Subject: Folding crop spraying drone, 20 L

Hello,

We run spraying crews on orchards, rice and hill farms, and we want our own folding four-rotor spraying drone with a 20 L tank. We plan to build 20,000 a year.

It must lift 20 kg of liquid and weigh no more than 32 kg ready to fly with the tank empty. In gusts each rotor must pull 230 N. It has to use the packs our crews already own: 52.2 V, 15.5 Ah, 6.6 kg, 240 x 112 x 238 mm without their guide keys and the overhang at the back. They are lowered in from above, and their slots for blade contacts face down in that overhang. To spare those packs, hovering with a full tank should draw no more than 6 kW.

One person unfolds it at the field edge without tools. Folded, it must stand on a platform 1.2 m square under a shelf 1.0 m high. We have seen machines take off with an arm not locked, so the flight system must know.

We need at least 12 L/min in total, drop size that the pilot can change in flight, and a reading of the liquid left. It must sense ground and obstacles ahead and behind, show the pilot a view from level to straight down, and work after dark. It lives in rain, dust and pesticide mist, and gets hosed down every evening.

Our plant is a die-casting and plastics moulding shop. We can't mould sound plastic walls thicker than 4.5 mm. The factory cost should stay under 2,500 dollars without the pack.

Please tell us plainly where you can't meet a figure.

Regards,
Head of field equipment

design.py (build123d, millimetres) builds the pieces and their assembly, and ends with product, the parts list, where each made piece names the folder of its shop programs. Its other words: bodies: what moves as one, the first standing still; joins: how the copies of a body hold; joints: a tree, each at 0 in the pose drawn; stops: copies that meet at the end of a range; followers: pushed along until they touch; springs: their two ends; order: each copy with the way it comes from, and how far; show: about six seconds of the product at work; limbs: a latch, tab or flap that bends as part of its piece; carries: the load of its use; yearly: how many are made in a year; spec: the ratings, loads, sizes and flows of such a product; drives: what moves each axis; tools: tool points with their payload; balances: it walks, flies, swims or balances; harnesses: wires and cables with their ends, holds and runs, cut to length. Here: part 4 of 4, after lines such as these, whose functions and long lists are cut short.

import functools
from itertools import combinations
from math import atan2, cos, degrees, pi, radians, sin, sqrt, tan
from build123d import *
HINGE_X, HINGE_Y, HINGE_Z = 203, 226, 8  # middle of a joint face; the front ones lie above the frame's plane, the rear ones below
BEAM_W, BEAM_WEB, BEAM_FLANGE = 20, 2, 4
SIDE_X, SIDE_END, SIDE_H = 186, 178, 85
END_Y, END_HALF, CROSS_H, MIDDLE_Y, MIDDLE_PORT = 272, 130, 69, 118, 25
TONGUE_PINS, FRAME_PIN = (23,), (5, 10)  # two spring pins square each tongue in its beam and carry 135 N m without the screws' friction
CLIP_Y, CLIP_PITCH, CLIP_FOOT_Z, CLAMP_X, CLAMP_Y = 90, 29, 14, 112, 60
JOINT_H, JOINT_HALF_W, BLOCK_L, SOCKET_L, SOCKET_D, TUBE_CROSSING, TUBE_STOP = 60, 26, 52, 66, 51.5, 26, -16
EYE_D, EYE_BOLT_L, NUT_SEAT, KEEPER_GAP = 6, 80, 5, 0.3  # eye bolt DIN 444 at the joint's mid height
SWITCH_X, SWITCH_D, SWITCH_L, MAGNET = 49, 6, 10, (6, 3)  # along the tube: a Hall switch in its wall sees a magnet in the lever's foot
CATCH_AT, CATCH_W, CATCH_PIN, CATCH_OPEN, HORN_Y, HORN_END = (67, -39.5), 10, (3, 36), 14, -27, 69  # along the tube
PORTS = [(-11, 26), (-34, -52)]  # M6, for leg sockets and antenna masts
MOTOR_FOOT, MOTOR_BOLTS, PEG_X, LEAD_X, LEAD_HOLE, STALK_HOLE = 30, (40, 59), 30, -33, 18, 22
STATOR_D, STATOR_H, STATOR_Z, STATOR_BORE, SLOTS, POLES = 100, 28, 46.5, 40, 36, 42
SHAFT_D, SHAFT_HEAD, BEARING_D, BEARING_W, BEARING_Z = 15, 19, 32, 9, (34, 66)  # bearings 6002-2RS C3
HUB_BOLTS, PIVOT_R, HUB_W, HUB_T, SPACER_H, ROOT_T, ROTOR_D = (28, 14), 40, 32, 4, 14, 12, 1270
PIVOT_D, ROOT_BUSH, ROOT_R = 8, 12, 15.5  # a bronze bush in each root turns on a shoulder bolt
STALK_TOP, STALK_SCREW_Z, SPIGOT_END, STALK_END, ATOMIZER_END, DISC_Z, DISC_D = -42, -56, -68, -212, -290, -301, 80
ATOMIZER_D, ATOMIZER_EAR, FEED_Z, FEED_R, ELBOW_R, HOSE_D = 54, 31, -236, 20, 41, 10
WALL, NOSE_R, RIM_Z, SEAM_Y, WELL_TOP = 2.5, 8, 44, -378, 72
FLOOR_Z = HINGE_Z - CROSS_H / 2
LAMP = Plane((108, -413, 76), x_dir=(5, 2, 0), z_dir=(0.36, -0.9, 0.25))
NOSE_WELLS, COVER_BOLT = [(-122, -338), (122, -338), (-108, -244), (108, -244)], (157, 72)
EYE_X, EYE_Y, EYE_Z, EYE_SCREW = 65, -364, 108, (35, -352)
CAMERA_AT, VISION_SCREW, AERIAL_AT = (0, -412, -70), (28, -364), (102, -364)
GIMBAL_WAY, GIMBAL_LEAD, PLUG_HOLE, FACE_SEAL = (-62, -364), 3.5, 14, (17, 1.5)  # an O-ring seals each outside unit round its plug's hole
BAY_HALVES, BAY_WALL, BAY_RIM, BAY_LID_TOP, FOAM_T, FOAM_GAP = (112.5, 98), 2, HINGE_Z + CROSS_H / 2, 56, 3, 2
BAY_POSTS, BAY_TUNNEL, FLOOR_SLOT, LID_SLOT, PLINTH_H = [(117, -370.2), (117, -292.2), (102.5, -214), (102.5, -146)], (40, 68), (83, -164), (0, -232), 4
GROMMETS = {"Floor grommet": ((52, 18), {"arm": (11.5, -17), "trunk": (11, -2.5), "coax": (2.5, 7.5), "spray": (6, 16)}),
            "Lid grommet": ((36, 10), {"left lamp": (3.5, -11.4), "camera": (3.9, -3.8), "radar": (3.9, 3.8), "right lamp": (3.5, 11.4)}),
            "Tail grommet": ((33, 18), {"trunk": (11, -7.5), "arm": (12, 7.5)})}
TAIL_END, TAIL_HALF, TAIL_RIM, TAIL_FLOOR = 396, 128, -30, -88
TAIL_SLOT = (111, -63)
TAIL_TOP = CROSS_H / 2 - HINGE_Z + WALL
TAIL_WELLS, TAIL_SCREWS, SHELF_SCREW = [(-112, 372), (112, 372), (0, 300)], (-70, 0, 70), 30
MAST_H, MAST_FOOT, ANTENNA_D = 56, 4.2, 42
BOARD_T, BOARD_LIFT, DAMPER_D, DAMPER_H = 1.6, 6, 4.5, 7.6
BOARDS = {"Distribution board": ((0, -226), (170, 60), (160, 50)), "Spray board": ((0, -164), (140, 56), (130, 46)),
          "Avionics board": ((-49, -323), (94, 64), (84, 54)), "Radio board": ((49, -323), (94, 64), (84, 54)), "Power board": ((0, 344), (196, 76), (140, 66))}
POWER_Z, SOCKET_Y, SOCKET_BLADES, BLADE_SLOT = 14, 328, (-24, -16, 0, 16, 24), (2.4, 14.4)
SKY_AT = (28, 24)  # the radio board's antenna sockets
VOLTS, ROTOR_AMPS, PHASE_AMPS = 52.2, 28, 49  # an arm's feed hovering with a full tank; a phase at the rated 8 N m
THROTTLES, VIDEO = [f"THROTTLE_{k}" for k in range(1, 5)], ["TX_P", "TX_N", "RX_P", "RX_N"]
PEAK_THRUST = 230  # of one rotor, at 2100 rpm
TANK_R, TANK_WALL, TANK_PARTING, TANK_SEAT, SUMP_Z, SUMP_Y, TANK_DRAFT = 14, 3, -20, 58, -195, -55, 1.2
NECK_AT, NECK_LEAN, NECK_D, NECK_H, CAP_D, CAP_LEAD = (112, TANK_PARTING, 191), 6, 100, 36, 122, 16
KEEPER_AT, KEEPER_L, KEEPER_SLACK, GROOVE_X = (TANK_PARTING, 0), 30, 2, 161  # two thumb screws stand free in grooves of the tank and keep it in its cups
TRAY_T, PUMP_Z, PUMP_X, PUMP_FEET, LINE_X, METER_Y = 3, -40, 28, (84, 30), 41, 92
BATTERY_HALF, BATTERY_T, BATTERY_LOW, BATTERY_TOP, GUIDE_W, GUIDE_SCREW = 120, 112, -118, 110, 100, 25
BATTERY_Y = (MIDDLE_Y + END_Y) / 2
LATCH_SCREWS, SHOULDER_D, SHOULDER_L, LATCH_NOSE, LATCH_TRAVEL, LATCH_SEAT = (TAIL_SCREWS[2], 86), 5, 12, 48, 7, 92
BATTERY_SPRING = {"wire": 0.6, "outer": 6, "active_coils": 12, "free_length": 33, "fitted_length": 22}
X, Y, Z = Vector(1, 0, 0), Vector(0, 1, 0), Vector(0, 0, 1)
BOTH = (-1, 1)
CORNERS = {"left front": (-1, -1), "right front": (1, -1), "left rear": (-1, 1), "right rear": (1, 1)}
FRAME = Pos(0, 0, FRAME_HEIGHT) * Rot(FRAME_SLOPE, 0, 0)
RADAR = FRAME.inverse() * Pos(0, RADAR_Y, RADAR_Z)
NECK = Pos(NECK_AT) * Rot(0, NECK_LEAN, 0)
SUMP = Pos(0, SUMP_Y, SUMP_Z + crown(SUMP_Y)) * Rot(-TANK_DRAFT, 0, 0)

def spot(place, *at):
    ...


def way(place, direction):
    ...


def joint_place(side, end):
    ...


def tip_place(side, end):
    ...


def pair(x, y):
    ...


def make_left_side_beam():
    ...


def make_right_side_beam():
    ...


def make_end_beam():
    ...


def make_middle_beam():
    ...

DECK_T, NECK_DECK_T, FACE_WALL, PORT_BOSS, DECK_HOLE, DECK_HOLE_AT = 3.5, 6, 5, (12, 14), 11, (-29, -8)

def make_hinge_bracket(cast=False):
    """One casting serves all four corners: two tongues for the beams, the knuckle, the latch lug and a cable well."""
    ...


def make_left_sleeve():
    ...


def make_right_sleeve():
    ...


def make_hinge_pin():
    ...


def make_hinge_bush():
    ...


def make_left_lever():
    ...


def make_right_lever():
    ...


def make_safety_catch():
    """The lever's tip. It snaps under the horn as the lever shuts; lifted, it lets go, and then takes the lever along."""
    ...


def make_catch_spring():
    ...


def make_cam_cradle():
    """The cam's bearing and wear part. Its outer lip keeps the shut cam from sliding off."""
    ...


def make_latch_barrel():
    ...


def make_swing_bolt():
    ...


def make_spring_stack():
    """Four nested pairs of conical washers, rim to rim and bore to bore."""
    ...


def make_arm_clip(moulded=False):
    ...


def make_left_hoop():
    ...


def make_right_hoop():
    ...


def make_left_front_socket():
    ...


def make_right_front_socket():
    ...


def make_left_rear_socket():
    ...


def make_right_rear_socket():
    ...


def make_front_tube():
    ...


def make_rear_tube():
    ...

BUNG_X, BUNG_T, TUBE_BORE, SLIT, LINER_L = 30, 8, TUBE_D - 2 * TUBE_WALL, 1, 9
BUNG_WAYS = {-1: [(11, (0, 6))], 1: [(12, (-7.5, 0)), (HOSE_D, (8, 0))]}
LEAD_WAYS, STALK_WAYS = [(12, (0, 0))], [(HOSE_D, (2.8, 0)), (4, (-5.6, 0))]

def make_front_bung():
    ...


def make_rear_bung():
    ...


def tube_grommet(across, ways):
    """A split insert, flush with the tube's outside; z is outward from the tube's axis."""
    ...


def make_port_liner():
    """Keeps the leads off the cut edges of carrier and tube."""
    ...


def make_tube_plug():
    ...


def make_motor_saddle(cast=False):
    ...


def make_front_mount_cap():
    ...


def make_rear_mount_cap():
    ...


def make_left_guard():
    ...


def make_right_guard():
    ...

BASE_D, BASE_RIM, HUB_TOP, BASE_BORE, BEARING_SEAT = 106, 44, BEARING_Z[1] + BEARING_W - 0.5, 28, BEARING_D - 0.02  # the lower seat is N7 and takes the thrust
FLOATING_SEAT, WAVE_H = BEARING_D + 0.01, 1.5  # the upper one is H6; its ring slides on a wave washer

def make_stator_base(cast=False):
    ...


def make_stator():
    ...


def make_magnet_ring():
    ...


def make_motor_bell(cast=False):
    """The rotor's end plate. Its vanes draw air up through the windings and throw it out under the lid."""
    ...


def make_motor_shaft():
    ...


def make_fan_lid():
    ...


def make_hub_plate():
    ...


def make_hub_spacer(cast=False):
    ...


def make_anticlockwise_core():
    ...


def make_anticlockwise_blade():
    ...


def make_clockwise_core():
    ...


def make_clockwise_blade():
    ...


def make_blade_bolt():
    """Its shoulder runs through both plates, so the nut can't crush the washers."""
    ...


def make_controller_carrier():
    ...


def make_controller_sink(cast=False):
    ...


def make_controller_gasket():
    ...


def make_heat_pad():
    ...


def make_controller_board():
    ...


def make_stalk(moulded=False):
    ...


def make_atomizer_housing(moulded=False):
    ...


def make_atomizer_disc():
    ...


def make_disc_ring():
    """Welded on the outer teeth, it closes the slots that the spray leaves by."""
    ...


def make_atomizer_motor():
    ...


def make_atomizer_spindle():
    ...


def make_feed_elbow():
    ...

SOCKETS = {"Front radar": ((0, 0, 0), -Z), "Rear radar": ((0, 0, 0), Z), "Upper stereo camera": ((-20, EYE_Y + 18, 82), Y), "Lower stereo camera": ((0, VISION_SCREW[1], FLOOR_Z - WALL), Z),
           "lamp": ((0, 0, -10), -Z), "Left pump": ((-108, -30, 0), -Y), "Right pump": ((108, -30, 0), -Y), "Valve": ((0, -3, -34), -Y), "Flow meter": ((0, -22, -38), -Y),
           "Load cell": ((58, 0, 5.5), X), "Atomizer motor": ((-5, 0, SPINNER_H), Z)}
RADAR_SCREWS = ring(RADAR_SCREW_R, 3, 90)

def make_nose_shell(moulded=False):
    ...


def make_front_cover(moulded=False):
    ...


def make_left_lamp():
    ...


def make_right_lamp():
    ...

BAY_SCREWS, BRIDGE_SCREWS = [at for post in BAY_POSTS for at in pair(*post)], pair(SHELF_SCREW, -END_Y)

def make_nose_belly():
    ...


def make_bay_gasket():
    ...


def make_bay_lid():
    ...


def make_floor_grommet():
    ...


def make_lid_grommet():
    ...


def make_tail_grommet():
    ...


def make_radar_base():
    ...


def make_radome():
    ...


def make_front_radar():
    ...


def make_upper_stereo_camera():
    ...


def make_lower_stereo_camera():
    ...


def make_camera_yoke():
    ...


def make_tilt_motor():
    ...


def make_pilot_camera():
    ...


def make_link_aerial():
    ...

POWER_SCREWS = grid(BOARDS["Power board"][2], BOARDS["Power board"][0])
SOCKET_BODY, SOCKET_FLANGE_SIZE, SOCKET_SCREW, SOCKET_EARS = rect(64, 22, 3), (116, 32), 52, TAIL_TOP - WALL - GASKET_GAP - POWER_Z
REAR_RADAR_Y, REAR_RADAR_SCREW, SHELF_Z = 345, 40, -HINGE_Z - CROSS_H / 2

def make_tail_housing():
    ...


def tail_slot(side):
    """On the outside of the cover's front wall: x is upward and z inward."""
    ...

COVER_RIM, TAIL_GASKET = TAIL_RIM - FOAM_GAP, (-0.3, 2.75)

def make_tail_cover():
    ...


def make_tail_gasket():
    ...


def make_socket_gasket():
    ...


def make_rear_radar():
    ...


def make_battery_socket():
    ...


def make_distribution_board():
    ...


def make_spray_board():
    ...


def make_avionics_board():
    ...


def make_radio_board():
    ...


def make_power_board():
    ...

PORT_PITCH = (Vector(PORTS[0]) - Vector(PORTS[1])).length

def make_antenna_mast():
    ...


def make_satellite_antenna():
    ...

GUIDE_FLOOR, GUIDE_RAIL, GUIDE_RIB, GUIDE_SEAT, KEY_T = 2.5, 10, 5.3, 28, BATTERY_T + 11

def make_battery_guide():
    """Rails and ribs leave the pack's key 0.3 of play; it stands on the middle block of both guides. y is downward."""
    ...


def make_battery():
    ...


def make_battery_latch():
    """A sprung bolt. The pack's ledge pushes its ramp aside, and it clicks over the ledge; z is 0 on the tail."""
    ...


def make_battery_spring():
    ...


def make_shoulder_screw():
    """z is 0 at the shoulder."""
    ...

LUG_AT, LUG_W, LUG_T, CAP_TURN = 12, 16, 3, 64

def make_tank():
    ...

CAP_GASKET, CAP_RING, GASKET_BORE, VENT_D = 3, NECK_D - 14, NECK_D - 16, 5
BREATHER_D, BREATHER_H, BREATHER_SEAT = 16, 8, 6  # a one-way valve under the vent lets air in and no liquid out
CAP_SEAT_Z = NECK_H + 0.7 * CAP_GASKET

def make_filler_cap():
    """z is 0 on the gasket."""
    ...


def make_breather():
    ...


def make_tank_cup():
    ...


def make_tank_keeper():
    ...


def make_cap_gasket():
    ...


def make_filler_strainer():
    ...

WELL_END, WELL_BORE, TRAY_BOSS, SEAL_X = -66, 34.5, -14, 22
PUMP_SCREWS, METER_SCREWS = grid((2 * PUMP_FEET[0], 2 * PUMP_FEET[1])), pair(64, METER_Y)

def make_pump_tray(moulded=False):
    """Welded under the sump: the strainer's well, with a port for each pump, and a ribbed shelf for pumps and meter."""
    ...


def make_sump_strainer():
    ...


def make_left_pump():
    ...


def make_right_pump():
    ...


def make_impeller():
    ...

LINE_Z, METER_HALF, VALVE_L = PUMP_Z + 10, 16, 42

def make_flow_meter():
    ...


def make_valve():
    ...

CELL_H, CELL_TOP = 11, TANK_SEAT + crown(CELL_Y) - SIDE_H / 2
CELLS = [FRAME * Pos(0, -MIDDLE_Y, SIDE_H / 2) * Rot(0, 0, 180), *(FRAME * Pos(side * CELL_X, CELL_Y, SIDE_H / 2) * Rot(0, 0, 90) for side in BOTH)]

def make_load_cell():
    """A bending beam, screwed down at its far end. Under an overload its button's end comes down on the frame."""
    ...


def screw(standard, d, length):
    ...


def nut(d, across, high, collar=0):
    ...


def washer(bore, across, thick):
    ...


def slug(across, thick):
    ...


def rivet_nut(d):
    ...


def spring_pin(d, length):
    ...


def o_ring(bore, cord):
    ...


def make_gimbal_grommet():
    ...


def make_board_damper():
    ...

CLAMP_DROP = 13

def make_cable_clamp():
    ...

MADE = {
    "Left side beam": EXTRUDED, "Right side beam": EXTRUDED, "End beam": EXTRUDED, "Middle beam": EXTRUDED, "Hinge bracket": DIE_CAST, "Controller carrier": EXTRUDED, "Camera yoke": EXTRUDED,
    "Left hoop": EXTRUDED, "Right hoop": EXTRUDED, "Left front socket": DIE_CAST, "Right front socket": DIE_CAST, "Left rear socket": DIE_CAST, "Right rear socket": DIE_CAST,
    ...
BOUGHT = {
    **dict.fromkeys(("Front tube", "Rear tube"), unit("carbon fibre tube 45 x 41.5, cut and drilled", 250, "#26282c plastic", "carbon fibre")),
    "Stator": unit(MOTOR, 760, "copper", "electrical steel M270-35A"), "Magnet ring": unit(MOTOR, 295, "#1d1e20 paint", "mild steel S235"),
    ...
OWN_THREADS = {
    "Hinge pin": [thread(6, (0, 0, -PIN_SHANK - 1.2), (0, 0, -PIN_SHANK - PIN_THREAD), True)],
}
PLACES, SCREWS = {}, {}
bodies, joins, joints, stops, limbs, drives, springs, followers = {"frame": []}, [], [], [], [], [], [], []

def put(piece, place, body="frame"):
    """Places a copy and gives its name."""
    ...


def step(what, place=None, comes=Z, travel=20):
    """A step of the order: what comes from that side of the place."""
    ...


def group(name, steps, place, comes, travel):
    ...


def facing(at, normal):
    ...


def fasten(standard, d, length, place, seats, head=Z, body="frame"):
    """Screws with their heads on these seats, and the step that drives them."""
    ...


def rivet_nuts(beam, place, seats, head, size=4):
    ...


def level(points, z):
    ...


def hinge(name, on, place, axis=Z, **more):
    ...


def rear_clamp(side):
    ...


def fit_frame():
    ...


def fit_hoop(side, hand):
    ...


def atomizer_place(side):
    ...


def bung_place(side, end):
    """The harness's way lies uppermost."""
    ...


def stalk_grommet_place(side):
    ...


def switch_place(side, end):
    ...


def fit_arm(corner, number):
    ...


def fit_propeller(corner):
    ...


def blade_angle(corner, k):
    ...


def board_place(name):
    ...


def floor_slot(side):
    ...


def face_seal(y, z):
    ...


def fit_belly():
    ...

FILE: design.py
def fit_tail():
    power, socket = put("Power board", board_place("Power board")), put("Battery socket", FRAME * Pos(0, SOCKET_Y, POWER_Z))
    gasket = put("Socket gasket", FRAME * Pos(0, SOCKET_Y, POWER_Z + SOCKET_EARS))
    joins.append([socket, power, "solder"])
    steps = [step(put("Tail housing", FRAME)), *group("power board", [step(power), step(socket, FRAME), step(gasket, FRAME, Z, 30)], FRAME, -Z, 80), fasten("ISO7380", 4, 8, FRAME, level(pair(SOCKET_SCREW, SOCKET_Y), TAIL_TOP)),
             fasten("TAPPING", 2.9, 9.5, FRAME, level(POWER_SCREWS, POWER_Z - BOARD_T), -Z)]
    return [*group("tail", steps, FRAME, Z, 70), fasten("ISO7380", 4, 8, FRAME, [(x, END_Y, TAIL_TOP) for x in TAIL_SCREWS[:2]])]


def mast_place(side):
    a, b = (spot(joint_place(side, 1), *port, -side * JOINT_H / 2) for port in PORTS)
    return Plane((a + b) / 2, x_dir=a - b, z_dir=way(FRAME, Z)).location


def fit_mast(side, hand):
    mast = mast_place(side)
    steps = [step(put("Antenna mast", mast)), step(put("Satellite antenna", mast * Pos(0, 0, MAST_H)), mast), step(put("Thin nut M10", mast * facing((0, 0, MAST_H - WALL), -Z)), mast, -Z, MAST_H)]
    return [*group(f"{hand.lower()} mast", steps, mast, Z, 20), fasten("ISO4762", 6, 16, mast, level(pair(PORT_PITCH / 2, 0), MAST_FOOT))]


def close_tail():
    cover, gasket = put("Tail cover", FRAME), put("Tail gasket", FRAME * Pos(0, 0, COVER_RIM))
    joins.append([gasket, cover, "glue"])  # the foam is self-adhesive
    radar = [step(put("Rear radar", FRAME * Pos(0, REAR_RADAR_Y, TAIL_FLOOR))), face_seal(REAR_RADAR_Y, TAIL_FLOOR)]
    steps = [step(cover), step(gasket, FRAME, Z, 50), *group("rear radar", radar, FRAME, -Z, 20), fasten("ISO7380", 4, 8, FRAME, level(pair(REAR_RADAR_SCREW, REAR_RADAR_Y), TAIL_FLOOR + WALL))]
    return [*group("tail cover", steps, FRAME, -Z, 50), fasten("TAPPING", 3.5, 13, FRAME, level(TAIL_WELLS, POWER_Z - 2 - WALL), -Z),
            fasten("ISO7380", 4, 8, FRAME, level(pair(SHELF_SCREW, END_Y), SHELF_Z - WALL), -Z), step([put("Tail grommet", FRAME * tail_slot(side)) for side in BOTH], FRAME, -Y, 8),
            *(s for clamp in map(rear_clamp, BOTH) for s in (step(put("Cable clamp", clamp), clamp, -Z), fasten("ISO7380", 4, 6, clamp, [(0, 13, -2)], -Z)))]


LID_GROMMET = FRAME * Pos(*LID_SLOT, BAY_LID_TOP + PLINTH_H) * Rot(180, 0, 0)


def close_bays():
    return [step([put("Floor grommet", floor_slot(side)) for side in BOTH], FRAME, -Z), step(put("Bay lid", FRAME), FRAME, Z, 50), step(put("Lid grommet", LID_GROMMET), FRAME),
            fasten("TAPPING", 2.9, 9.5, FRAME, level(BAY_SCREWS, BAY_RIM + FOAM_GAP + WALL)), fasten("ISO7380", 4, 20, FRAME, level(BRIDGE_SCREWS, BAY_LID_TOP))]


def lamp_place(side):
    at, x, z = LAMP.from_local_coords((0, 0, NOSE_R)), LAMP.x_dir, LAMP.z_dir
    return FRAME * Plane((side * at.X, at.Y, at.Z), x_dir=(x.X, side * x.Y, 0), z_dir=(side * z.X, z.Y, z.Z)).location


def close_nose():
    radar = FRAME * RADAR
    base, dome = put("Radar base", radar), put("Radome", radar)
    joins.append([dome, base, "glue"])
    shell = [step(put("Nose shell", FRAME)), step(base, radar), step(put("Front radar", radar * Pos(0, 0, 2.5)), radar, Z, 40), fasten("ISO4762", 4, 12, radar, level(RADAR_SCREWS, -WALL), -Z),
             step(dome, radar, Z, 120), step(put("Upper stereo camera", FRAME), FRAME, -Z, 80), fasten("TAPPING", 2.9, 9.5, FRAME, level(pair(*EYE_SCREW), 85.5), -Z)]
    cover = [step(put("Front cover", FRAME))]
    for side, hand in HANDS:
        at = lamp_place(side)
        cover += [step(put(f"{hand} lamp", at), at), step(put("Thin nut M10", at * facing((0, 0, -WALL), -Z)), at, -Z, 50)]
    return [*group("nose", shell, FRAME, Z, 50), fasten("TAPPING", 3.5, 13, FRAME, level(NOSE_WELLS, WELL_TOP - WALL), -Z), *group("front cover", cover, FRAME, -Y, 60),
            fasten("TAPPING", 3.5, 10, FRAME, [(x, SEAM_Y - 3, z) for x, z in pair(*COVER_BOLT)], -Y)]


def fit_tank():
    sump, neck = FRAME * SUMP, FRAME * NECK
    tank, tray = put("Tank", FRAME), put("Pump tray", sump)
    cups = [put("Tank cup", cell * Pos(0, 0, CELL_TOP) * (Rot(0, -TANK_DRAFT, 0) if k else Rot(TANK_DRAFT, 0, 0))) for k, cell in enumerate(CELLS)]
    joins.extend([piece, tank, "weld"] for piece in (tray, *cups))
    joins.extend([cup, f"Load cell-{k}", "rests"] for k, cup in enumerate(cups, 1))
    steps = [step(tank), step(cups, FRAME, -Z), step(tray, sump, -Z), step(put("Sump strainer", sump * Pos(0, 0, WELL_END)), sump, -Z, 70)]
    for side, hand in HANDS:
        axis, name = sump * Pos(0, 0, PUMP_Z), f"{hand.lower()} pump"
        parts = [put(f"{hand} pump", axis), put("Impeller", axis * Rot(0, side * 90, 0), name)]
        seal = put("Pump seal", axis * facing((side * SEAL_X, 0, 0), X))
        steps += group(f"{name} set", [step(parts), step(seal, sump, X * -side, 8)], sump, X * side, 90)
        hinge(name, "frame", axis * Pos(side * 50, 0), X * side)
        drives.append({"joint": name, "by": parts, "rated": 0.08, "peak": 0.15, "speed": 54000, "brake": False})
    meter = [step(put("Flow meter", sump * Pos(0, METER_Y))), step([put("Valve", sump * Pos(x, METER_Y + METER_HALF, z)) for x, z in pair(LINE_X, LINE_Z)], sump, Y)]
    steps += [*group("meter", meter, sump, -Z, 20), fasten("TAPPING", 3.5, 13, sump, level([*PUMP_SCREWS, *METER_SCREWS], TRAY_BOSS - 3), -Z)]
    seat = neck * Pos(0, 0, CAP_SEAT_Z)
    cap, gasket = put("Filler cap", seat, "filler cap"), put("Cap gasket", seat * Pos(0, 0, -CAP_GASKET), "filler cap")
    breather = put("Breather", seat * Pos(0, 0, BREATHER_SEAT), "filler cap")
    joins.extend([[gasket, cap, "press"], [breather, cap, "weld"]])
    lid, closing = group("lid", [step(cap), step([gasket, breather], neck, -Z, 25)], neck, Z, 25)
    joints.append({"name": "filler cap", "type": "screw", "on": "frame", "moves": "filler cap", "at": seat.position, "axis": way(neck, Z), "pitch": CAP_LEAD, "range": [0, CAP_TURN], "comes_out": True})
    stops.append({"joint": "filler cap", "at": 0, "between": [cap, tank]})
    keepers = [step(put("Tank keeper", FRAME * facing((side * (SIDE_X + BEAM_W / 2), *KEEPER_AT), X * side)), FRAME, X * side, KEEPER_L + 2) for side in BOTH]
    return [*group("tank", steps, FRAME, Z, 400), *keepers, step(put("Filler strainer", neck), neck, Z, 65), lid, {**closing, "turn": {"at": seat.position, "axis": way(neck, Z), "angle": CAP_TURN - 2}}]


def fit_guides():
    steps = []
    for k in BOTH:
        guide = FRAME * Plane((0, BATTERY_Y + k * (END_Y - MIDDLE_Y - BEAM_W) / 2, -HINGE_Z), x_dir=X * -k, z_dir=Y * -k).location
        steps += [rivet_nuts("End beam-2" if k > 0 else "Middle beam-2", guide, level(pair(GUIDE_SCREW, 0), 0), Z),
                  step(put("Battery guide", guide), FRAME, Z, 80), fasten("ISO7380", 4, 12, guide, level(pair(GUIDE_SCREW, 0), GUIDE_FLOOR))]
    return steps


def fit_battery():
    latch, battery = FRAME * Pos(0, END_Y, TAIL_TOP), put("Battery", FRAME, "battery")
    seat = latch * facing((LATCH_SEAT, 0, BATTERY_SPRING["outer"] / 2 + 0.2), X)
    bolt, spring = put("Battery latch", latch, "battery latch"), put("Battery spring", seat)
    guides = [put("Shoulder screw", latch * Pos(x, 0, -WALL)) for x in LATCH_SCREWS]
    springs.append({"copy": spring, "from": ["battery latch", seat.position], "to": ["frame", spot(seat, 0, 0, BATTERY_SPRING["fitted_length"])]})
    joints.append({"name": "battery latch", "type": "slide", "on": "frame", "moves": "battery latch", "at": seat.position, "axis": way(FRAME, X), "range": [0, LATCH_TRAVEL]})
    joints.append({"name": "battery", "type": "slide", "on": "frame", "moves": "battery", "at": spot(FRAME, 0, BATTERY_Y, 0), "axis": way(FRAME, Z), "range": [0, 160], "comes_out": True,
                   "after": {"battery latch": LATCH_TRAVEL}, "holds_by": "hand"})  # lifted, it drops back on its seats, where the latch keeps it
    stops.append({"joint": "battery", "at": 0, "between": [battery, "Battery guide-1"]})
    stops.extend({"joint": "battery latch", "at": at, "between": [bolt, guide]} for at, guide in zip((LATCH_TRAVEL, 0), guides))
    return [step(spring, FRAME), step(bolt, FRAME), step(guides, FRAME, Z, 25), {**step(battery, FRAME, Z, 260), "aside": {bolt: way(FRAME, X * LATCH_TRAVEL)}}]


HANDS = ((-1, "Left"), (1, "Right"))
order = [*fit_frame(), *fit_guides(), *fit_hoop(*HANDS[0]), *fit_hoop(*HANDS[1]), *fit_belly(), *fit_tail(),
         *(s for number, corner in enumerate(CORNERS, 1) for s in fit_arm(corner, number)), *fit_mast(*HANDS[0]), *fit_mast(*HANDS[1]), *close_tail(), *close_bays(), *close_nose(), *fit_tank(),
         *(s for corner in CORNERS for s in fit_propeller(corner)), *fit_battery()]
joints.sort(key=lambda j: j["on"] != "frame")


# ---- Wiring
# VBAT, 52.2 V, 115 A in hover: battery (with its switch and fuse, which cut every drive) > socket > power board > rear arms, and two trunks > distribution board > front arms and spray board.
# Rotor motors, 28 A each in hover and 61 A for seconds at 230 N of thrust: controller board in each arm; arm harness, phase leads on bullet plugs. They run without sensors and have no brakes.
# Each controller is commanded twice over, in one screened cable of twisted pairs: by CAN, and by its own throttle line from the avionics board. It reads its arm's latch switch.
# Atomizers, 2.3 A each, fused at 4 A: power board; rear arm harnesses. Pumps, 1.9 A each, fused at 3 A: spray board; spray harnesses.
# 12 V rails of 1.25 A, distribution board: a doubled one for avionics and radio, and one each for the cameras, the front radar and the lamps. Every lead that leaves the bay has a fuse.
# 12 V, power board: rear radar. Two 12 V rails, spray board: valves; flow meter. 3.3 V on each board: logic, load cells and latch switches.
# The arms' command leads, at the frame's boards, and the radio link have five-way GH plugs, which suit no sensor's socket; the fifth way is grounded on the board and empty in the plug
# Bundles are filled with butyl mastic where a bung or grommet closes round them
harnesses = []
CAN = [("CANH", "yellow", 0.05), ("CANL", "green", 0.05), ("GND", "black", 0.05)]
# Cut lengths between ends, holds and breakouts, in the order of each harness's runs, by the last words of its name.
TUBE_RUNS = [61, 56, 292, 108, 55, 65, 120]
LENGTHS = {
    "phases": [118], "rear hose": [590, 845], "front arm": [350, 30, *TUBE_RUNS, 95, 80], "rear arm": [365, 29, 15.2, *TUBE_RUNS, 82, 92, 88, 478],
    "trunk": [90, 100, 30, 195, 121, 116, 63, 85, 14.8, 115, 134, 100, 168], "pump hose": [26], "lamp": [80, 250], "nose bus": [158],
    "Left satellite lead": [260, 121, 175, 200, 125], "Right satellite lead": [260, 121, 175, 195, 96], "Left aerial": [155], "Right aerial": [55],
    "Left spray": [60, 45, 20, 85, 255, 35, 115, 80, 235], "Right spray": [60, 45, 20, 85, 255, 150, 80, 250],
    "Spray supply": [52], "Spray bus": [50], "Radio link": [40], "Front radar": [80, 155], "Upper camera": [80, 155], "Lower camera": [65], "Gimbal": [85, 150], "Rear radar": [140],
}


def feed(amps, net="VBAT"):
    return [(net, "red", amps), ("GND", "black", amps)]


def bus(amps, net="+12V"):
    return [*feed(amps, net), *CAN[:2]]


def signals(*nets):
    return [(net, colour, 0.01) for net, colour in zip(nets, ("white", "blue", "orange", "brown"))]


def bridge(cell):
    return [*feed(0.01, "+3V3"), *signals(f"{cell}_P", f"{cell}_N")]


def wires(start, stop, size, cores):
    return [[net, f"{start}.{pin}", f"{stop}.{pin}", f"{size} {colour}", amps] for pin, (net, colour, amps) in enumerate(cores, 1)]


def cable(start, stop, kind, cores=(), **more):
    return {"kind": kind, "from": start, "to": stop, **({"cores": [[net, str(pin), str(pin), colour, amps] for pin, (net, colour, amps) in enumerate(cores, 1)]} if cores else {}), **more}


def plug(board_name, number, copy=1, **more):
    return {"board": f"{board_name} board-{copy}", "ref": f"J{number}", "keyed": "label", **more}


def port(copy, by, place, at, out, row=X, **more):
    return {"on": copy, "by": by, "at": spot(place, Vector(at)), "out": way(place, out), "row": way(place, row), **more}


def node(place, at, along, **more):
    return {"at": spot(place, Vector(at)), "along": way(place, along), **more}


def gripped(copy, place, at, along=Z):
    """A hold in a slit bung, grommet or clamp, which is closed round the bundle when that piece is fitted."""
    return node(place, at, along, by=copy, after=copy)


def grommet_way(name, k, lane):
    place = {"Floor": floor_slot(BOTH[k]), "Lid": LID_GROMMET, "Tail": FRAME * tail_slot(BOTH[k])}[name]
    return gripped(f"{name} grommet-{k + 1}", place, (GROMMETS[f"{name} grommet"][1][lane][1], 0, WALL / 2))


def path(place, *points, side=1):
    return [spot(place, side * x, y, z) for x, y, z in points]


def harness(name, after, ends, runs, **more):
    """runs: (start, points on the way, stop), with a cover as a fourth."""
    laid = []
    for (start, points, stop, *cover), length in zip(runs, next(LENGTHS[key] for key in LENGTHS if name.endswith(key)), strict=True):
        via = [start, length, *points, stop]
        laid.append({"via": via, "cover": cover[0]} if cover else via)
    harnesses.append({"name": name, "after": after, "ends": ends, "runs": laid, **more})


def link(name, after, start, points, stop, size, cores, *cover):
    """Wires of one size, from end to end."""
    harness(name, after, {"a": start, "b": stop}, [("a", points, "b", *cover)], wires=wires("a", "b", size, cores))


def lead(name, after, start, points, stop, kind, cores=(), seal=None, beyond=(), **more):
    """One cable or hose from end to end, or through a seal and then by the points beyond it."""
    runs = [("a", points, "seal"), ("seal", beyond, "b")] if seal else [("a", points, "b")]
    harness(name, after, {"a": start, "b": stop}, runs, holds={"seal": seal} if seal else {}, cables=[cable("a", "b", kind, cores, **more)])

def wire_arm(corner, number):
    side, end = CORNERS[corner]
    k, hand, name = int(side > 0), "LR"[side > 0], corner.capitalize()
    tip, here, motor, hung = tip_place(side, end), functools.partial(path, FRAME, side=side), f"@{corner} motor", {"after": f"Hinge pin-{number}"}
    seals = [gripped(f"{'Front' if end < 0 else 'Rear'} bung-{k + 1}", bung_place(side, end), (*at, BUNG_T / 2)) for _, at in BUNG_WAYS[end]]
    link(f"{name} phases", motor, plug("Controller", 3, number, by="bullet", amps=100, mm2=6),
         path(tip, (-82, 0, -4), (-60, 0, 2), (-37, 0, 8), (LEAD_X, 0, 24)), port(f"Stator-{number}", "lead", tip, (-35.5, 0, STATOR_Z), -Z, Y, pitch=5.5),
         "AWG10 silicone", [(phase, "black", PHASE_AMPS) for phase in "UVW"])
    ends = {"supply": plug("Controller", 1, number), "command": plug("Controller", 2, number), "jacket": node(tip, (-196, -5, 0), (1, 0, -0.2), by="strip", body=f"{corner} arm"),
            "shut": plug("Controller", 4, number), "latch": port(f"Latch switch-{number}", "lead", switch_place(side, end), (0, 0, SWITCH_L), Z, Y)}
    holds = {"bung": seals[0], "switch": node(tip, (-540, 0, 2), X), "tip": node(tip, (-250, 0, 5), X)}
    runs = [("bung", [], "switch", "braid"), ("latch", [], "switch", "twisted"), ("switch", path(tip, (-445, 0, 0), (-345, 0, 0)), "tip", "braid"), ("tip", path(tip, (-176, 0, 6)), "supply"), ("tip", [], "jacket"),
            *((start, path(tip, (-178, j * 4, -10), (-172, j * 4, -24), (-169, j * 11, -32)), stop, "twisted") for j, start, stop in ((-1, "jacket", "command"), (1, "tip", "shut")))]
    orders = [*CAN[:2], *signals("THROTTLE"), CAN[2]]
    cores = [*wires("power", "supply", "AWG10 silicone", feed(ROTOR_AMPS)), *wires("jacket", "command", "AWG26 flex", orders),
             *wires("latch", "shut", "AWG28", [*feed(0.01, "+3V3_OUT"), *signals("LATCH")])]
    if end < 0:
        ends |= {"power": plug("Distribution", 3 + k, **hung), "bus": plug("Distribution", 5 + k, **hung)}
        holds |= {"root": node(FRAME, (side * 83, -181, 2), Z), "wall": grommet_way("Floor", k, "arm")}
        runs = [("wall", here((86, -184, -70), (116, -186, -98), (144, -178, -66), (140, -172, -22), (160, -188, 6)), "bung", "braid"), ("root", [], "wall", "braid"), *runs,
                ("power", here((71, -208, 38)), "root"), ("bus", here((78, -232, 14), (82, -208, 30)), "root")]
    else:
        stalk, (hose_way, lead_way) = atomizer_place(side), ([spot(stalk_grommet_place(side), *at, z) for z in (12, 26)] for _, at in STALK_WAYS)
        ends |= {"power": plug("Power", 2 + k, **hung), "bus": plug("Power", 6 + k, **hung), "spin": plug("Power", 8 + k, **hung),
                 "atomizer": port(f"Atomizer motor-{k + 1}", "M8 4", stalk * Pos(0, 0, ATOMIZER_END + WALL), *SOCKETS["Atomizer motor"])}
        holds |= {"root": node(FRAME, (side * TAIL_SLOT[0], 304, -55), Y), "wall": grommet_way("Tail", k, "arm"), "clamp": gripped(f"Cable clamp-{5 + k}", rear_clamp(side), (0, 0, -CLAMP_DROP), Y)}
        runs = [("clamp", here((134, 228, -70), (134, 186, -96), (134, 146, -66), (140, 160, -20), (168, 196, -2)), "bung", "braid"), ("wall", [], "clamp", "braid"), ("root", [], "wall", "braid"), *runs,
                ("power", here((92, 340, -48)), "root"), ("bus", here((96, 336, -32)), "root"), ("spin", here((82, 328, -36)), "root"),
                ("tip", [*path(tip, (-160, -side * 12, 11), (-60, -side * 14, 5), (-16, -side * 6, 0)), *lead_way, *path(stalk, (-5, 0, -72))], "atomizer", "sleeve")]
        cores += wires("spin", "atomizer", "AWG22 flex", [*feed(2.3, f"VBAT_{hand}"), *signals(f"SPIN_{hand}", f"TACHO_{hand}")])
        lead(f"{name} hose", motor, port(f"Valve-{k + 1}", "fitting", FRAME * SUMP, (side * LINE_X, METER_Y + METER_HALF + VALVE_L, LINE_Z), Y, after="@tank"),
             here((56, 160, -226), (125, 205, -195), (152, 182, -110), (150, 170, -56), (156, 186, -18), (185, 208, -14)), port(f"Feed elbow-{k + 1}", "fitting", stalk, (ELBOW_R, 0, FEED_Z + 3), Z),
             "PU hose 10x6.5", d=HOSE_D, seal=seals[1],
             beyond=[*path(tip, (-300, side * 10, -8), (-150, side * 12, 8), (-60, side * 12, 8), (-12, side * 4, 6)), hose_way[1], *path(stalk, (3, 0, -72), (22, 0, -150))])
    orders = [*CAN[:2], *signals(f"{THROTTLES[number - 1]}>THROTTLE"), CAN[2]]
    harness(f"{name} arm", motor, ends, runs, holds=holds, wires=cores, cables=[cable("bus", "jacket", "4x0.14 screened robot cable", orders)])


def wire_side(side, name):
    k, hand, sump = int(side > 0), name[0], FRAME * SUMP
    here, mast = functools.partial(path, FRAME, side=side), mast_place(side)

    def clamps(lift):
        return {f"clamp {j}": node(FRAME, (side * SIDE_X, end * CLAMP_Y, lift - SIDE_H / 2 - CLAMP_DROP), Y, by=f"Cable clamp-{2 * k + j}") for j, end in enumerate(BOTH, 1)}

    # The left trunk carries the CAN bus aft, and the right one the rear throttle lines.
    ends = {"rear": plug("Power", 4 + k), "front": plug("Distribution", 1 + k), "rear bus": plug("Power", 10 + k), "front bus": plug("Distribution", 16 if k else 13), "scale": plug("Power", 12 + k),
            "cell": port(f"Load cell-{k + 2}", "lead", CELLS[k + 1], *SOCKETS["Load cell"], Y)}
    holds = {**clamps(-1.3), "nose": node(FRAME, (side * 83, -166.5, 2), Z), "floor": grommet_way("Floor", k, "trunk"), "corner": node(FRAME, (side * 180, 172, -72), (-side * 0.1, 1, -0.1)),
             "leg": node(FRAME, (side * 163.5, 231.5, -80), (-side * 0.5, 0.87, 0), by="tape", on=f"{name} rear socket-1"), "wall": grommet_way("Tail", k, "trunk"), "tail": node(FRAME, (side * TAIL_SLOT[0], 304, -70), Y)}
    runs = [("front", here((68, -188, 38)), "nose"), ("front bus", here((40, -198, 10), (58, -178, 28)), "nose"), ("nose", [], "floor", "braid"),
            ("floor", here((96, -164, -60), (135, -146, -70), (176, -108, -60)), "clamp 1", "braid"), ("clamp 1", [], "clamp 2", "braid"), ("clamp 2", [], "corner", "braid"),
            ("corner", [], "leg", "braid"), ("leg", here((138, 260, -77)), "wall", "braid"), ("wall", [], "tail", "braid"), ("tail", here((80, 342, -66)), "rear"),
            ("tail", here((88, 330, -68), (56, 322, -40)), "rear bus"), ("tail", here((98, 318, -62), (86, 314, -30)), "scale", "twisted"),
            ("cell", here((170, 158, 44), (166, 152, 0), (170, 150, -52)), "corner", "sleeve")]
    harness(f"{name} trunk", "@tail", ends, runs, holds=holds, wires=[*wires("rear", "front", "AWG10 silicone", feed(ROTOR_AMPS + 3)), *wires("cell", "scale", "AWG28", bridge(f"CELL_{hand}"))],
            cables=[cable("rear bus", "front bus", "3x0.14 screened cable", [*signals(*THROTTLES[2:]), CAN[2]] if k else CAN)])

    x, tunnel = BOARDS["Radio board"][0][0] + side * SKY_AT[0], side * sum(BAY_TUNNEL) / 2
    harness(f"{name} satellite lead", f"@{name.lower()} mast", {"antenna": port(f"Satellite antenna-{k + 1}", "lead", mast, (0, 0, MAST_H - 10), -Z),
                                                                 "receiver": port("Radio board-1", "SMA", board_place("Radio board"), (side * SKY_AT[0], SKY_AT[1], BOARD_T + 8.1), Z)},
            [("antenna", [spot(joint_place(side, 1), *DECK_HOLE_AT, -side * JOINT_H / 2), *here((175, 196, 8), (168, 172, 0), (172, 160, -28), (180, 145, -54))], "clamp 2"), ("clamp 2", [], "clamp 1"), ("clamp 1", here((170, -108, -48), (130, -136, -54), (94, -152, -52)), "floor"),
             ("floor", [*here((83, -156, 20), (72, -166, 46)), *path(FRAME, (tunnel + 8, -225, 49))], "beam"), ("beam", path(FRAME, (tunnel + 8, -296, 48), ((tunnel + 8 + x) / 2, -318, 38), (x, -304, 18)), "receiver")],
            holds={**clamps(5.7), "floor": grommet_way("Floor", k, "coax"), "beam": node(FRAME, (tunnel + 8, -END_Y, BAY_RIM + FOAM_T + 1.3), Y, by="tape", on="Bay gasket-1")},
            cables=[cable("antenna", "receiver", "coax", d=2.5)])

    ends = {"drive": plug("Spray", 3 + k), "switch": plug("Spray", 5 + k), "pump": port(f"{name} pump-1", "M8 4", sump * Pos(0, 0, PUMP_Z), *SOCKETS[f"{name} pump"], after="@tank"),
            "valve": port(f"Valve-{k + 1}", "M5 3", sump * Pos(side * LINE_X, METER_Y + METER_HALF, LINE_Z), *SOCKETS["Valve"], after="@tank", keyed="label")}
    holds = {"board": node(FRAME, (side * 83, -148, -8), Z), "floor": grommet_way("Floor", k, "spray"), "tank": node(FRAME, (side * 98, -150, -170), -Z)}
    runs = [("drive", here((70, -162, 12)), "board"), ("switch", here((72, -151, 6)), "board"), ("board", [], "floor", "braid"), ("tank", here((104, -140, -222)), "pump", "sleeve"),
            ("tank", path(sump, (70, -70, -50), (48, -10, -72), side=side), "valve", "sleeve")]
    cores = [*wires("drive", "pump", "AWG22", [*feed(1.9, f"VBAT_{hand}"), *signals(f"PUMP_{hand}", f"TACHO_{hand}")]),
             *wires("switch", "valve", "AWG26", [("+12V_OUT", "red", 0.4), (f"VALVE_{hand}", "black", 0.4)])]
    if side > 0:
        ends |= {"count": plug("Spray", 7), "meter": port("Flow meter-1", "M5 4", sump * Pos(0, METER_Y), *SOCKETS["Flow meter"], after="@tank", keyed="label")}
        runs += [("floor", [], "tank", "braid"), ("count", here((66, -152, 18)), "board"), ("tank", path(sump, (60, -70, -55), (32, -10, -72), (22, 24, -62)), "meter", "sleeve")]
        cores += wires("count", "meter", "AWG26", [*feed(0.2, "+12V_FLOW"), *signals("FLOW_L", "FLOW_R")])
    else:
        ends |= {"scale": plug("Spray", 8), "cell": port("Load cell-1", "lead", CELLS[0], *SOCKETS["Load cell"], Y)}
        holds["drip"] = node(FRAME, (-83, -147, -62), -Z)
        runs += [("floor", [], "drip", "braid"), ("drip", [], "tank", "braid"), ("scale", here((66, -152, 18)), "board", "twisted"),
                 ("cell", here((100, -120, 48), (122, -134, 30), (123, -132, -30), (112, -130, -68), (94, -138, -80)), "drip", "sleeve")]
        cores += wires("cell", "scale", "AWG28", bridge("CELL"))
    harness(f"{name} spray", "@belly", ends, runs, holds=holds, wires=cores)

    lead(f"{name} pump hose", "@meter", port(f"{name} pump-1", "fitting", sump, (side * LINE_X, 40, LINE_Z), Y), [],
         port("Flow meter-1", "fitting", sump, (side * LINE_X, METER_Y - METER_HALF - 10, LINE_Z), -Y), "PU hose 10x6.5", d=HOSE_D)
    lead(f"{name} lamp", "Bay gasket-1", plug("Distribution", 9 + k), [], port(f"{name} lamp-1", "M5 3", lamp_place(side), *SOCKETS["lamp"], keyed="label"),
         "2x0.14 cable", [("+12V_LAMPS", "red", 0.5), ("LAMPS", "black", 0.5)], grommet_way("Lid", 0, f"{name.lower()} lamp"), here((24, -226, 80), (62, -236, 74), (96, -290, 70), (84, -350, 64)))
    lead(f"{name} aerial", "@avionics", port(f"Link aerial-{k + 1}", "lead", FRAME, (side * AERIAL_AT[0], AERIAL_AT[1], FLOOR_Z - WALL + 9), Z),
         path(FRAME, (side * 96, -365, -6), (49 + side * 28, -361, -14)), plug("Radio", 4 + k, exit=way(FRAME, -Y)), "coax", d=1.13)
    link(f"{name} nose bus", "Bay gasket-1", plug("Distribution", 11 + k), path(FRAME, (tunnel - 4, -252, 38), (tunnel - 4, -END_Y, 49), (tunnel - 4, -295, 38)), plug("Radio" if k else "Avionics", 1),
         "AWG26", bus(0.7, "+12V_S") if k else [*bus(0.8), *signals(*THROTTLES)], "twisted")


def wire_sensors():
    def socket(name, by, place=FRAME):
        return port(f"{name}-1", by, place, *SOCKETS[name], keyed="label")

    # Amass XT30 at both ends: contact 1 is minus and contact 2 plus, as the housing is marked
    link("Spray supply", "Spray board-1", plug("Distribution", 14), path(FRAME, (-14, -188, 18)), plug("Spray", 1), "AWG16 silicone", feed(4.1, "VBAT_P")[::-1])
    link("Spray bus", "Spray board-1", plug("Distribution", 15), path(FRAME, (14, -194, 6)), plug("Spray", 2), "AWG26", CAN, "twisted")
    link("Radio link", "@avionics", plug("Avionics", 2), path(FRAME, (-2, -317, 4)), plug("Radio", 6), "AWG26", [*feed(0.6, "+12V"), *signals("TO_RADIO", "FROM_RADIO")], "twisted")
    lead("Front radar", "Bay gasket-1", plug("Distribution", 8), [], socket("Front radar", "M5 4", FRAME * RADAR * Pos(0, 0, 2.5)), "4x0.14 cable", bus(1, "+12V_RADAR"),
         grommet_way("Lid", 0, "radar"), path(FRAME, (12, -242, 82), (40, -256, 76), (44, -282, 66), (16, -286, 66)))
    lead("Upper camera", "Bay gasket-1", plug("Distribution", 7), [], socket("Upper stereo camera", "M5 4"), "4x0.14 cable", bus(0.25, "+12V_EYES"),
         grommet_way("Lid", 0, "camera"), path(FRAME, (-12, -242, 82), (-46, -258, 74), (-44, -286, 72), (-23, -304, 80)))
    link("Lower camera", "@avionics", plug("Radio", 7), path(FRAME, (6, -353, 6)), socket("Lower stereo camera", "JST GH 4"), "AWG26", bus(0.35, "+12V_LOW"), "twisted")
    lead("Gimbal", "@avionics", port("Tilt motor-1", "lead", FRAME * Pos(CAMERA_AT), (-32, 13.5, 0), Y), path(FRAME, (-40, -374, -68), (-58, -364, -52)), plug("Radio", 8),
         "8x0.05 screened cable", [*bus(0.35, "+12V_TILT"), *signals(*VIDEO)], gripped("Gimbal grommet-1", FRAME, (*GIMBAL_WAY, FLOOR_Z - WALL / 2)),
         path(FRAME, (-54, -360, 8), (-22, -346, 26), (10, -334, 14)), d=GIMBAL_LEAD)
    link("Rear radar", "@tail", plug("Power", 14), path(FRAME, (20, 358, -20), (20, 340, -56)), socket("Rear radar", "JST GH 4", FRAME * Pos(0, REAR_RADAR_Y, TAIL_FLOOR)),
         "AWG26", bus(0.7, "+12V_RADAR"), "twisted")


for number, corner in enumerate(CORNERS, 1):
    wire_arm(corner, number)
for hand in HANDS:
    wire_side(*hand)
wire_sensors()


def copies(name, piece):
    return [piece.moved(place) for place in PLACES[name]]


if __name__ == "__main__":
    assembly = Compound(children=[
        *copies("End beam", make_end_beam()),  # End beam
        *copies("Hinge bracket", make_hinge_bracket()),  # Hinge bracket
        *copies("Hinge bush", make_hinge_bush()),  # Hinge bush
        *copies("Frame pin", spring_pin(*FRAME_PIN)),  # Frame pin
        *copies("Latch switch", slug(SWITCH_D, SWITCH_L)),  # Latch switch
        *copies("Button screw M6x10", screw("ISO7380", 6, 10)),  # Button screw M6x10
        *copies("Left side beam", make_left_side_beam()),  # Left side beam
        *copies("Right side beam", make_right_side_beam()),  # Right side beam
        *copies("Middle beam", make_middle_beam()),  # Middle beam
        *copies("Cap screw M5x12", screw("ISO4762", 5, 12)),  # Cap screw M5x12
        *copies("Rivet nut M4", rivet_nut(4)),  # Rivet nut M4
        *copies("Rivet nut M6", rivet_nut(6)),  # Rivet nut M6
        *copies("Arm clip", make_arm_clip()),  # Arm clip
        *copies("Button screw M4x12", screw("ISO7380", 4, 12)),  # Button screw M4x12
        *copies("Cable clamp", make_cable_clamp()),  # Cable clamp
        *copies("Button screw M4x8", screw("ISO7380", 4, 8)),  # Button screw M4x8
        *copies("Button screw M4x6", screw("ISO7380", 4, 6)),  # Button screw M4x6
        *copies("Load cell", make_load_cell()),  # Load cell
        *copies("Button screw M4x16", screw("ISO7380", 4, 16)),  # Button screw M4x16
        *copies("Battery guide", make_battery_guide()),  # Battery guide
        *copies("Left hoop", make_left_hoop()),  # Left hoop
        *copies("Left front socket", make_left_front_socket()),  # Left front socket
        *copies("Cap screw M5x45", screw("ISO4762", 5, 45)),  # Cap screw M5x45
        *copies("Locknut M5", nut(5, 8, 4.7, 6.2)),  # Locknut M5
        *copies("Cap screw M6x16", screw("ISO4762", 6, 16)),  # Cap screw M6x16
        *copies("Left rear socket", make_left_rear_socket()),  # Left rear socket
        *copies("Right hoop", make_right_hoop()),  # Right hoop
        *copies("Right front socket", make_right_front_socket()),  # Right front socket
        *copies("Right rear socket", make_right_rear_socket()),  # Right rear socket
        *copies("Tilt motor", make_tilt_motor()),  # Tilt motor
        *copies("Pilot camera", make_pilot_camera()),  # Pilot camera
        *copies("Lower stereo camera", make_lower_stereo_camera()),  # Lower stereo camera
        *copies("Camera yoke", make_camera_yoke()),  # Camera yoke
        *copies("Button screw M3x8", screw("ISO7380", 3, 8)),  # Button screw M3x8
        *copies("Button screw M3x6", screw("ISO7380", 3, 6)),  # Button screw M3x6
        *copies("Nose belly", make_nose_belly()),  # Nose belly
        *copies("Bay gasket", make_bay_gasket()),  # Bay gasket
        *copies("Bay lid", make_bay_lid()),  # Bay lid
        *copies("Button screw M4x20", screw("ISO7380", 4, 20)),  # Button screw M4x20
        *copies("Floor grommet", make_floor_grommet()),  # Floor grommet
        *copies("Lid grommet", make_lid_grommet()),  # Lid grommet
        *copies("Face seal", o_ring(*FACE_SEAL)),  # Face seal
        *copies("Gimbal grommet", make_gimbal_grommet()),  # Gimbal grommet
        *copies("Link aerial", make_link_aerial()),  # Link aerial
        *copies("Thin nut M6", nut(6, 10, 3.2)),  # Thin nut M6
        *copies("Distribution board", make_distribution_board()),  # Distribution board
        *copies("Spray board", make_spray_board()),  # Spray board
        *copies("Avionics board", make_avionics_board()),  # Avionics board
        *copies("Board damper", make_board_damper()),  # Board damper
        *copies("Tapping screw 2.9x13", screw("TAPPING", 2.9, 13)),  # Tapping screw 2.9x13
        *copies("Radio board", make_radio_board()),  # Radio board
        *copies("Tapping screw 2.9x8", screw("TAPPING", 2.9, 8)),  # Tapping screw 2.9x8
        *copies("Power board", make_power_board()),  # Power board
        *copies("Battery socket", make_battery_socket()),  # Battery socket
        *copies("Socket gasket", make_socket_gasket()),  # Socket gasket
        *copies("Tail housing", make_tail_housing()),  # Tail housing
        *copies("Tapping screw 2.9x9.5", screw("TAPPING", 2.9, 9.5)),  # Tapping screw 2.9x9.5
        *copies("Front tube", make_front_tube()),  # Front tube
        *copies("Controller carrier", make_controller_carrier()),  # Controller carrier
        *copies("Left sleeve", make_left_sleeve()),  # Left sleeve
        *copies("Motor saddle", make_motor_saddle()),  # Motor saddle
        *copies("Front bung", make_front_bung()),  # Front bung
        *copies("Rear bung", make_rear_bung()),  # Rear bung
        *copies("Tube plug", make_tube_plug()),  # Tube plug
        *copies("Port liner", make_port_liner()),  # Port liner
        *copies("Lead grommet", tube_grommet(LEAD_HOLE, LEAD_WAYS)),  # Lead grommet
        *copies("Stalk grommet", tube_grommet(STALK_HOLE, STALK_WAYS)),  # Stalk grommet
        *copies("Button screw M5x8", screw("ISO7380", 5, 8)),  # Button screw M5x8
        *copies("Stator base", make_stator_base()),  # Stator base
        *copies("Stator", make_stator()),  # Stator
        *copies("Motor bell", make_motor_bell()),  # Motor bell
        *copies("Magnet ring", make_magnet_ring()),  # Magnet ring
        *copies("Motor shaft", make_motor_shaft()),  # Motor shaft
        *copies("Bearing outer ring", washer(21, BEARING_D, BEARING_W)),  # Bearing outer ring
        *copies("Bearing inner ring", washer(SHAFT_D, 20.4, BEARING_W)),  # Bearing inner ring
        *copies("Bearing spacer", washer(SHAFT_D + 0.2, 19, BEARING_Z[1] - BEARING_Z[0] - BEARING_W)),  # Bearing spacer
        *copies("Wave spring", washer(26, 31.5, WAVE_H)),  # Wave spring
        *copies("Fan lid", make_fan_lid()),  # Fan lid
        *copies("Thrust washer", washer(6.4, 18, 1.6)),  # Thrust washer
        *copies("Button screw M6x12", screw("ISO7380", 6, 12)),  # Button screw M6x12
        *copies("Front mount cap", make_front_mount_cap()),  # Front mount cap
        *copies("Cap screw M5x50", screw("ISO4762", 5, 50)),  # Cap screw M5x50
        *copies("Controller sink", make_controller_sink()),  # Controller sink
        *copies("Heat pad", make_heat_pad()),  # Heat pad
        *copies("Controller board", make_controller_board()),  # Controller board
        *copies("Controller gasket", make_controller_gasket()),  # Controller gasket
        *copies("Cap screw M3x30", screw("ISO4762", 3, 30)),  # Cap screw M3x30
        *copies("Right guard", make_right_guard()),  # Right guard
        *copies("Cap screw M4x10", screw("ISO4762", 4, 10)),  # Cap screw M4x10
        *copies("Left guard", make_left_guard()),  # Left guard
        *copies("Left lever", make_left_lever()),  # Left lever
        *copies("Right lever", make_right_lever()),  # Right lever
        *copies("Safety catch", make_safety_catch()),  # Safety catch
        *copies("Catch spring", make_catch_spring()),  # Catch spring
        *copies("Catch pin", spring_pin(*CATCH_PIN)),  # Catch pin
        *copies("Lever magnet", slug(*MAGNET)),  # Lever magnet
        *copies("Cam cradle", make_cam_cradle()),  # Cam cradle
        *copies("Spring stack", make_spring_stack()),  # Spring stack
        *copies("Swing bolt", make_swing_bolt()),  # Swing bolt
        *copies("Latch barrel", make_latch_barrel()),  # Latch barrel
        *copies("Latch pin", spring_pin(EYE_D, JOINT_H)),  # Latch pin
        *copies("Hinge pin", make_hinge_pin()),  # Hinge pin
        *copies("Pin washer", washer(6.4, 12, 1.6)),  # Pin washer
        *copies("Locknut M6", nut(6, 10, 5.2, 7)),  # Locknut M6
        *copies("Right sleeve", make_right_sleeve()),  # Right sleeve
        *copies("Rear tube", make_rear_tube()),  # Rear tube
        *copies("Rear mount cap", make_rear_mount_cap()),  # Rear mount cap
        *copies("Atomizer motor", make_atomizer_motor()),  # Atomizer motor
        *copies("Atomizer spindle", make_atomizer_spindle()),  # Atomizer spindle
        *copies("Atomizer housing", make_atomizer_housing()),  # Atomizer housing
        *copies("Feed elbow", make_feed_elbow()),  # Feed elbow
        *copies("Stalk", make_stalk()),  # Stalk
        *copies("Atomizer disc", make_atomizer_disc()),  # Atomizer disc
        *copies("Disc ring", make_disc_ring()),  # Disc ring
        *copies("Locknut M4", nut(4, 7, 3.2, 5)),  # Locknut M4
        *copies("Antenna mast", make_antenna_mast()),  # Antenna mast
        *copies("Satellite antenna", make_satellite_antenna()),  # Satellite antenna
        *copies("Thin nut M10", nut(10, 16, 5)),  # Thin nut M10
        *copies("Tail cover", make_tail_cover()),  # Tail cover
        *copies("Tail gasket", make_tail_gasket()),  # Tail gasket
        *copies("Tail grommet", make_tail_grommet()),  # Tail grommet
        *copies("Rear radar", make_rear_radar()),  # Rear radar
        *copies("Tapping screw 3.5x13", screw("TAPPING", 3.5, 13)),  # Tapping screw 3.5x13
        *copies("Radar base", make_radar_base()),  # Radar base
        *copies("Radome", make_radome()),  # Radome
        *copies("Nose shell", make_nose_shell()),  # Nose shell
        *copies("Front radar", make_front_radar()),  # Front radar
        *copies("Cap screw M4x12", screw("ISO4762", 4, 12)),  # Cap screw M4x12
        *copies("Upper stereo camera", make_upper_stereo_camera()),  # Upper stereo camera
        *copies("Front cover", make_front_cover()),  # Front cover
        *copies("Left lamp", make_left_lamp()),  # Left lamp
        *copies("Right lamp", make_right_lamp()),  # Right lamp
        *copies("Tapping screw 3.5x10", screw("TAPPING", 3.5, 10)),  # Tapping screw 3.5x10
        *copies("Tank", make_tank()),  # Tank
        *copies("Tank cup", make_tank_cup()),  # Tank cup
        *copies("Tank keeper", make_tank_keeper()),  # Tank keeper
        *copies("Pump tray", make_pump_tray()),  # Pump tray
        *copies("Sump strainer", make_sump_strainer()),  # Sump strainer
        *copies("Left pump", make_left_pump()),  # Left pump
        *copies("Impeller", make_impeller()),  # Impeller
        *copies("Pump seal", o_ring(13, 1.5)),  # Pump seal
        *copies("Right pump", make_right_pump()),  # Right pump
        *copies("Flow meter", make_flow_meter()),  # Flow meter
        *copies("Valve", make_valve()),  # Valve
        *copies("Filler cap", make_filler_cap()),  # Filler cap
        *copies("Cap gasket", make_cap_gasket()),  # Cap gasket
        *copies("Breather", make_breather()),  # Breather
        *copies("Filler strainer", make_filler_strainer()),  # Filler strainer
        *copies("Blade washer", washer(8.4, 30, 1)),  # Blade washer
        *copies("Anticlockwise blade", make_anticlockwise_blade()),  # Anticlockwise blade
        *copies("Anticlockwise core", make_anticlockwise_core()),  # Anticlockwise core
        *copies("Hub plate", make_hub_plate()),  # Hub plate
        *copies("Hub spacer", make_hub_spacer()),  # Hub spacer
        *copies("Blade bolt", make_blade_bolt()),  # Blade bolt
        *copies("Blade bush", washer(PIVOT_D + 0.04, ROOT_BUSH + 0.08, ROOT_T)),  # Blade bush
        *copies("Button screw M4x45", screw("ISO7380", 4, 45)),  # Button screw M4x45
        *copies("Clockwise blade", make_clockwise_blade()),  # Clockwise blade
        *copies("Clockwise core", make_clockwise_core()),  # Clockwise core
        *copies("Battery", make_battery()),  # Battery
        *copies("Battery latch", make_battery_latch()),  # Battery latch
        *copies("Battery spring", make_battery_spring()),  # Battery spring
        *copies("Shoulder screw", make_shoulder_screw()),  # Shoulder screw
    ])

SPIN = {f"{corner} rotor": 1 if side == end else -1 for corner, (side, end) in CORNERS.items()}
FLUNG = {f"{corner} blade {k + 1}": -blade_angle(corner, k) for corner in CORNERS for k in range(2)}
SPRAY = ("left atomizer", "right atomizer", "left pump", "right pump")
product = {
    "name": "Folding four-rotor crop spraying drone, 20 L",
    "yearly": 20000,
    "pieces": {**{name: {"folder": name.lower().replace(" ", "_"), "material": material, "finish": finish, **({"threads": OWN_THREADS[name]} if name in OWN_THREADS else {})}
                  for name, (material, finish) in MADE.items()},
               **BOUGHT, **{name: {"bought": f"{standard} {d}x{length}", "finish": "stainless steel"} for name, (standard, d, length) in SCREWS.items()}},
    "bodies": bodies, "joins": joins, "joints": joints, "stops": stops, "limbs": limbs, "springs": springs, "followers": followers, "drives": drives, "order": order, "harnesses": harnesses,
    "balances": True,
    "tools": [{"on": "Tank-1", "at": spot(FRAME, 0, -10, 40), "payload_kg": 20}],
    "carries": [{"on": ["Tank-1"], "newtons": 200}],
    "spec": {"grams": 32000, "volts": VOLTS, "watts": 6000, "size": [None, None, 780],
             "loads": [{"on": f"Stator base-{k}", "newtons": PEAK_THRUST, "way": way(tip, Z), "at": spot(tip, 0, 0, HUB_TOP)} for k, tip in enumerate(PLACES["Stator base"], 1)]},
    "show": [{"move": {"camera tilt": 70}, "seconds": 1},
             {"move": {**{name: 360 * k for name, k in SPIN.items()}, **FLUNG, **dict.fromkeys(SPRAY[:2], 540)}, "seconds": 1.5},
             {"move": {**{name: 1080 * k for name, k in SPIN.items()}, **dict.fromkeys(SPRAY, 1260), "camera tilt": 0}, "seconds": 2, "steady": True}],
}
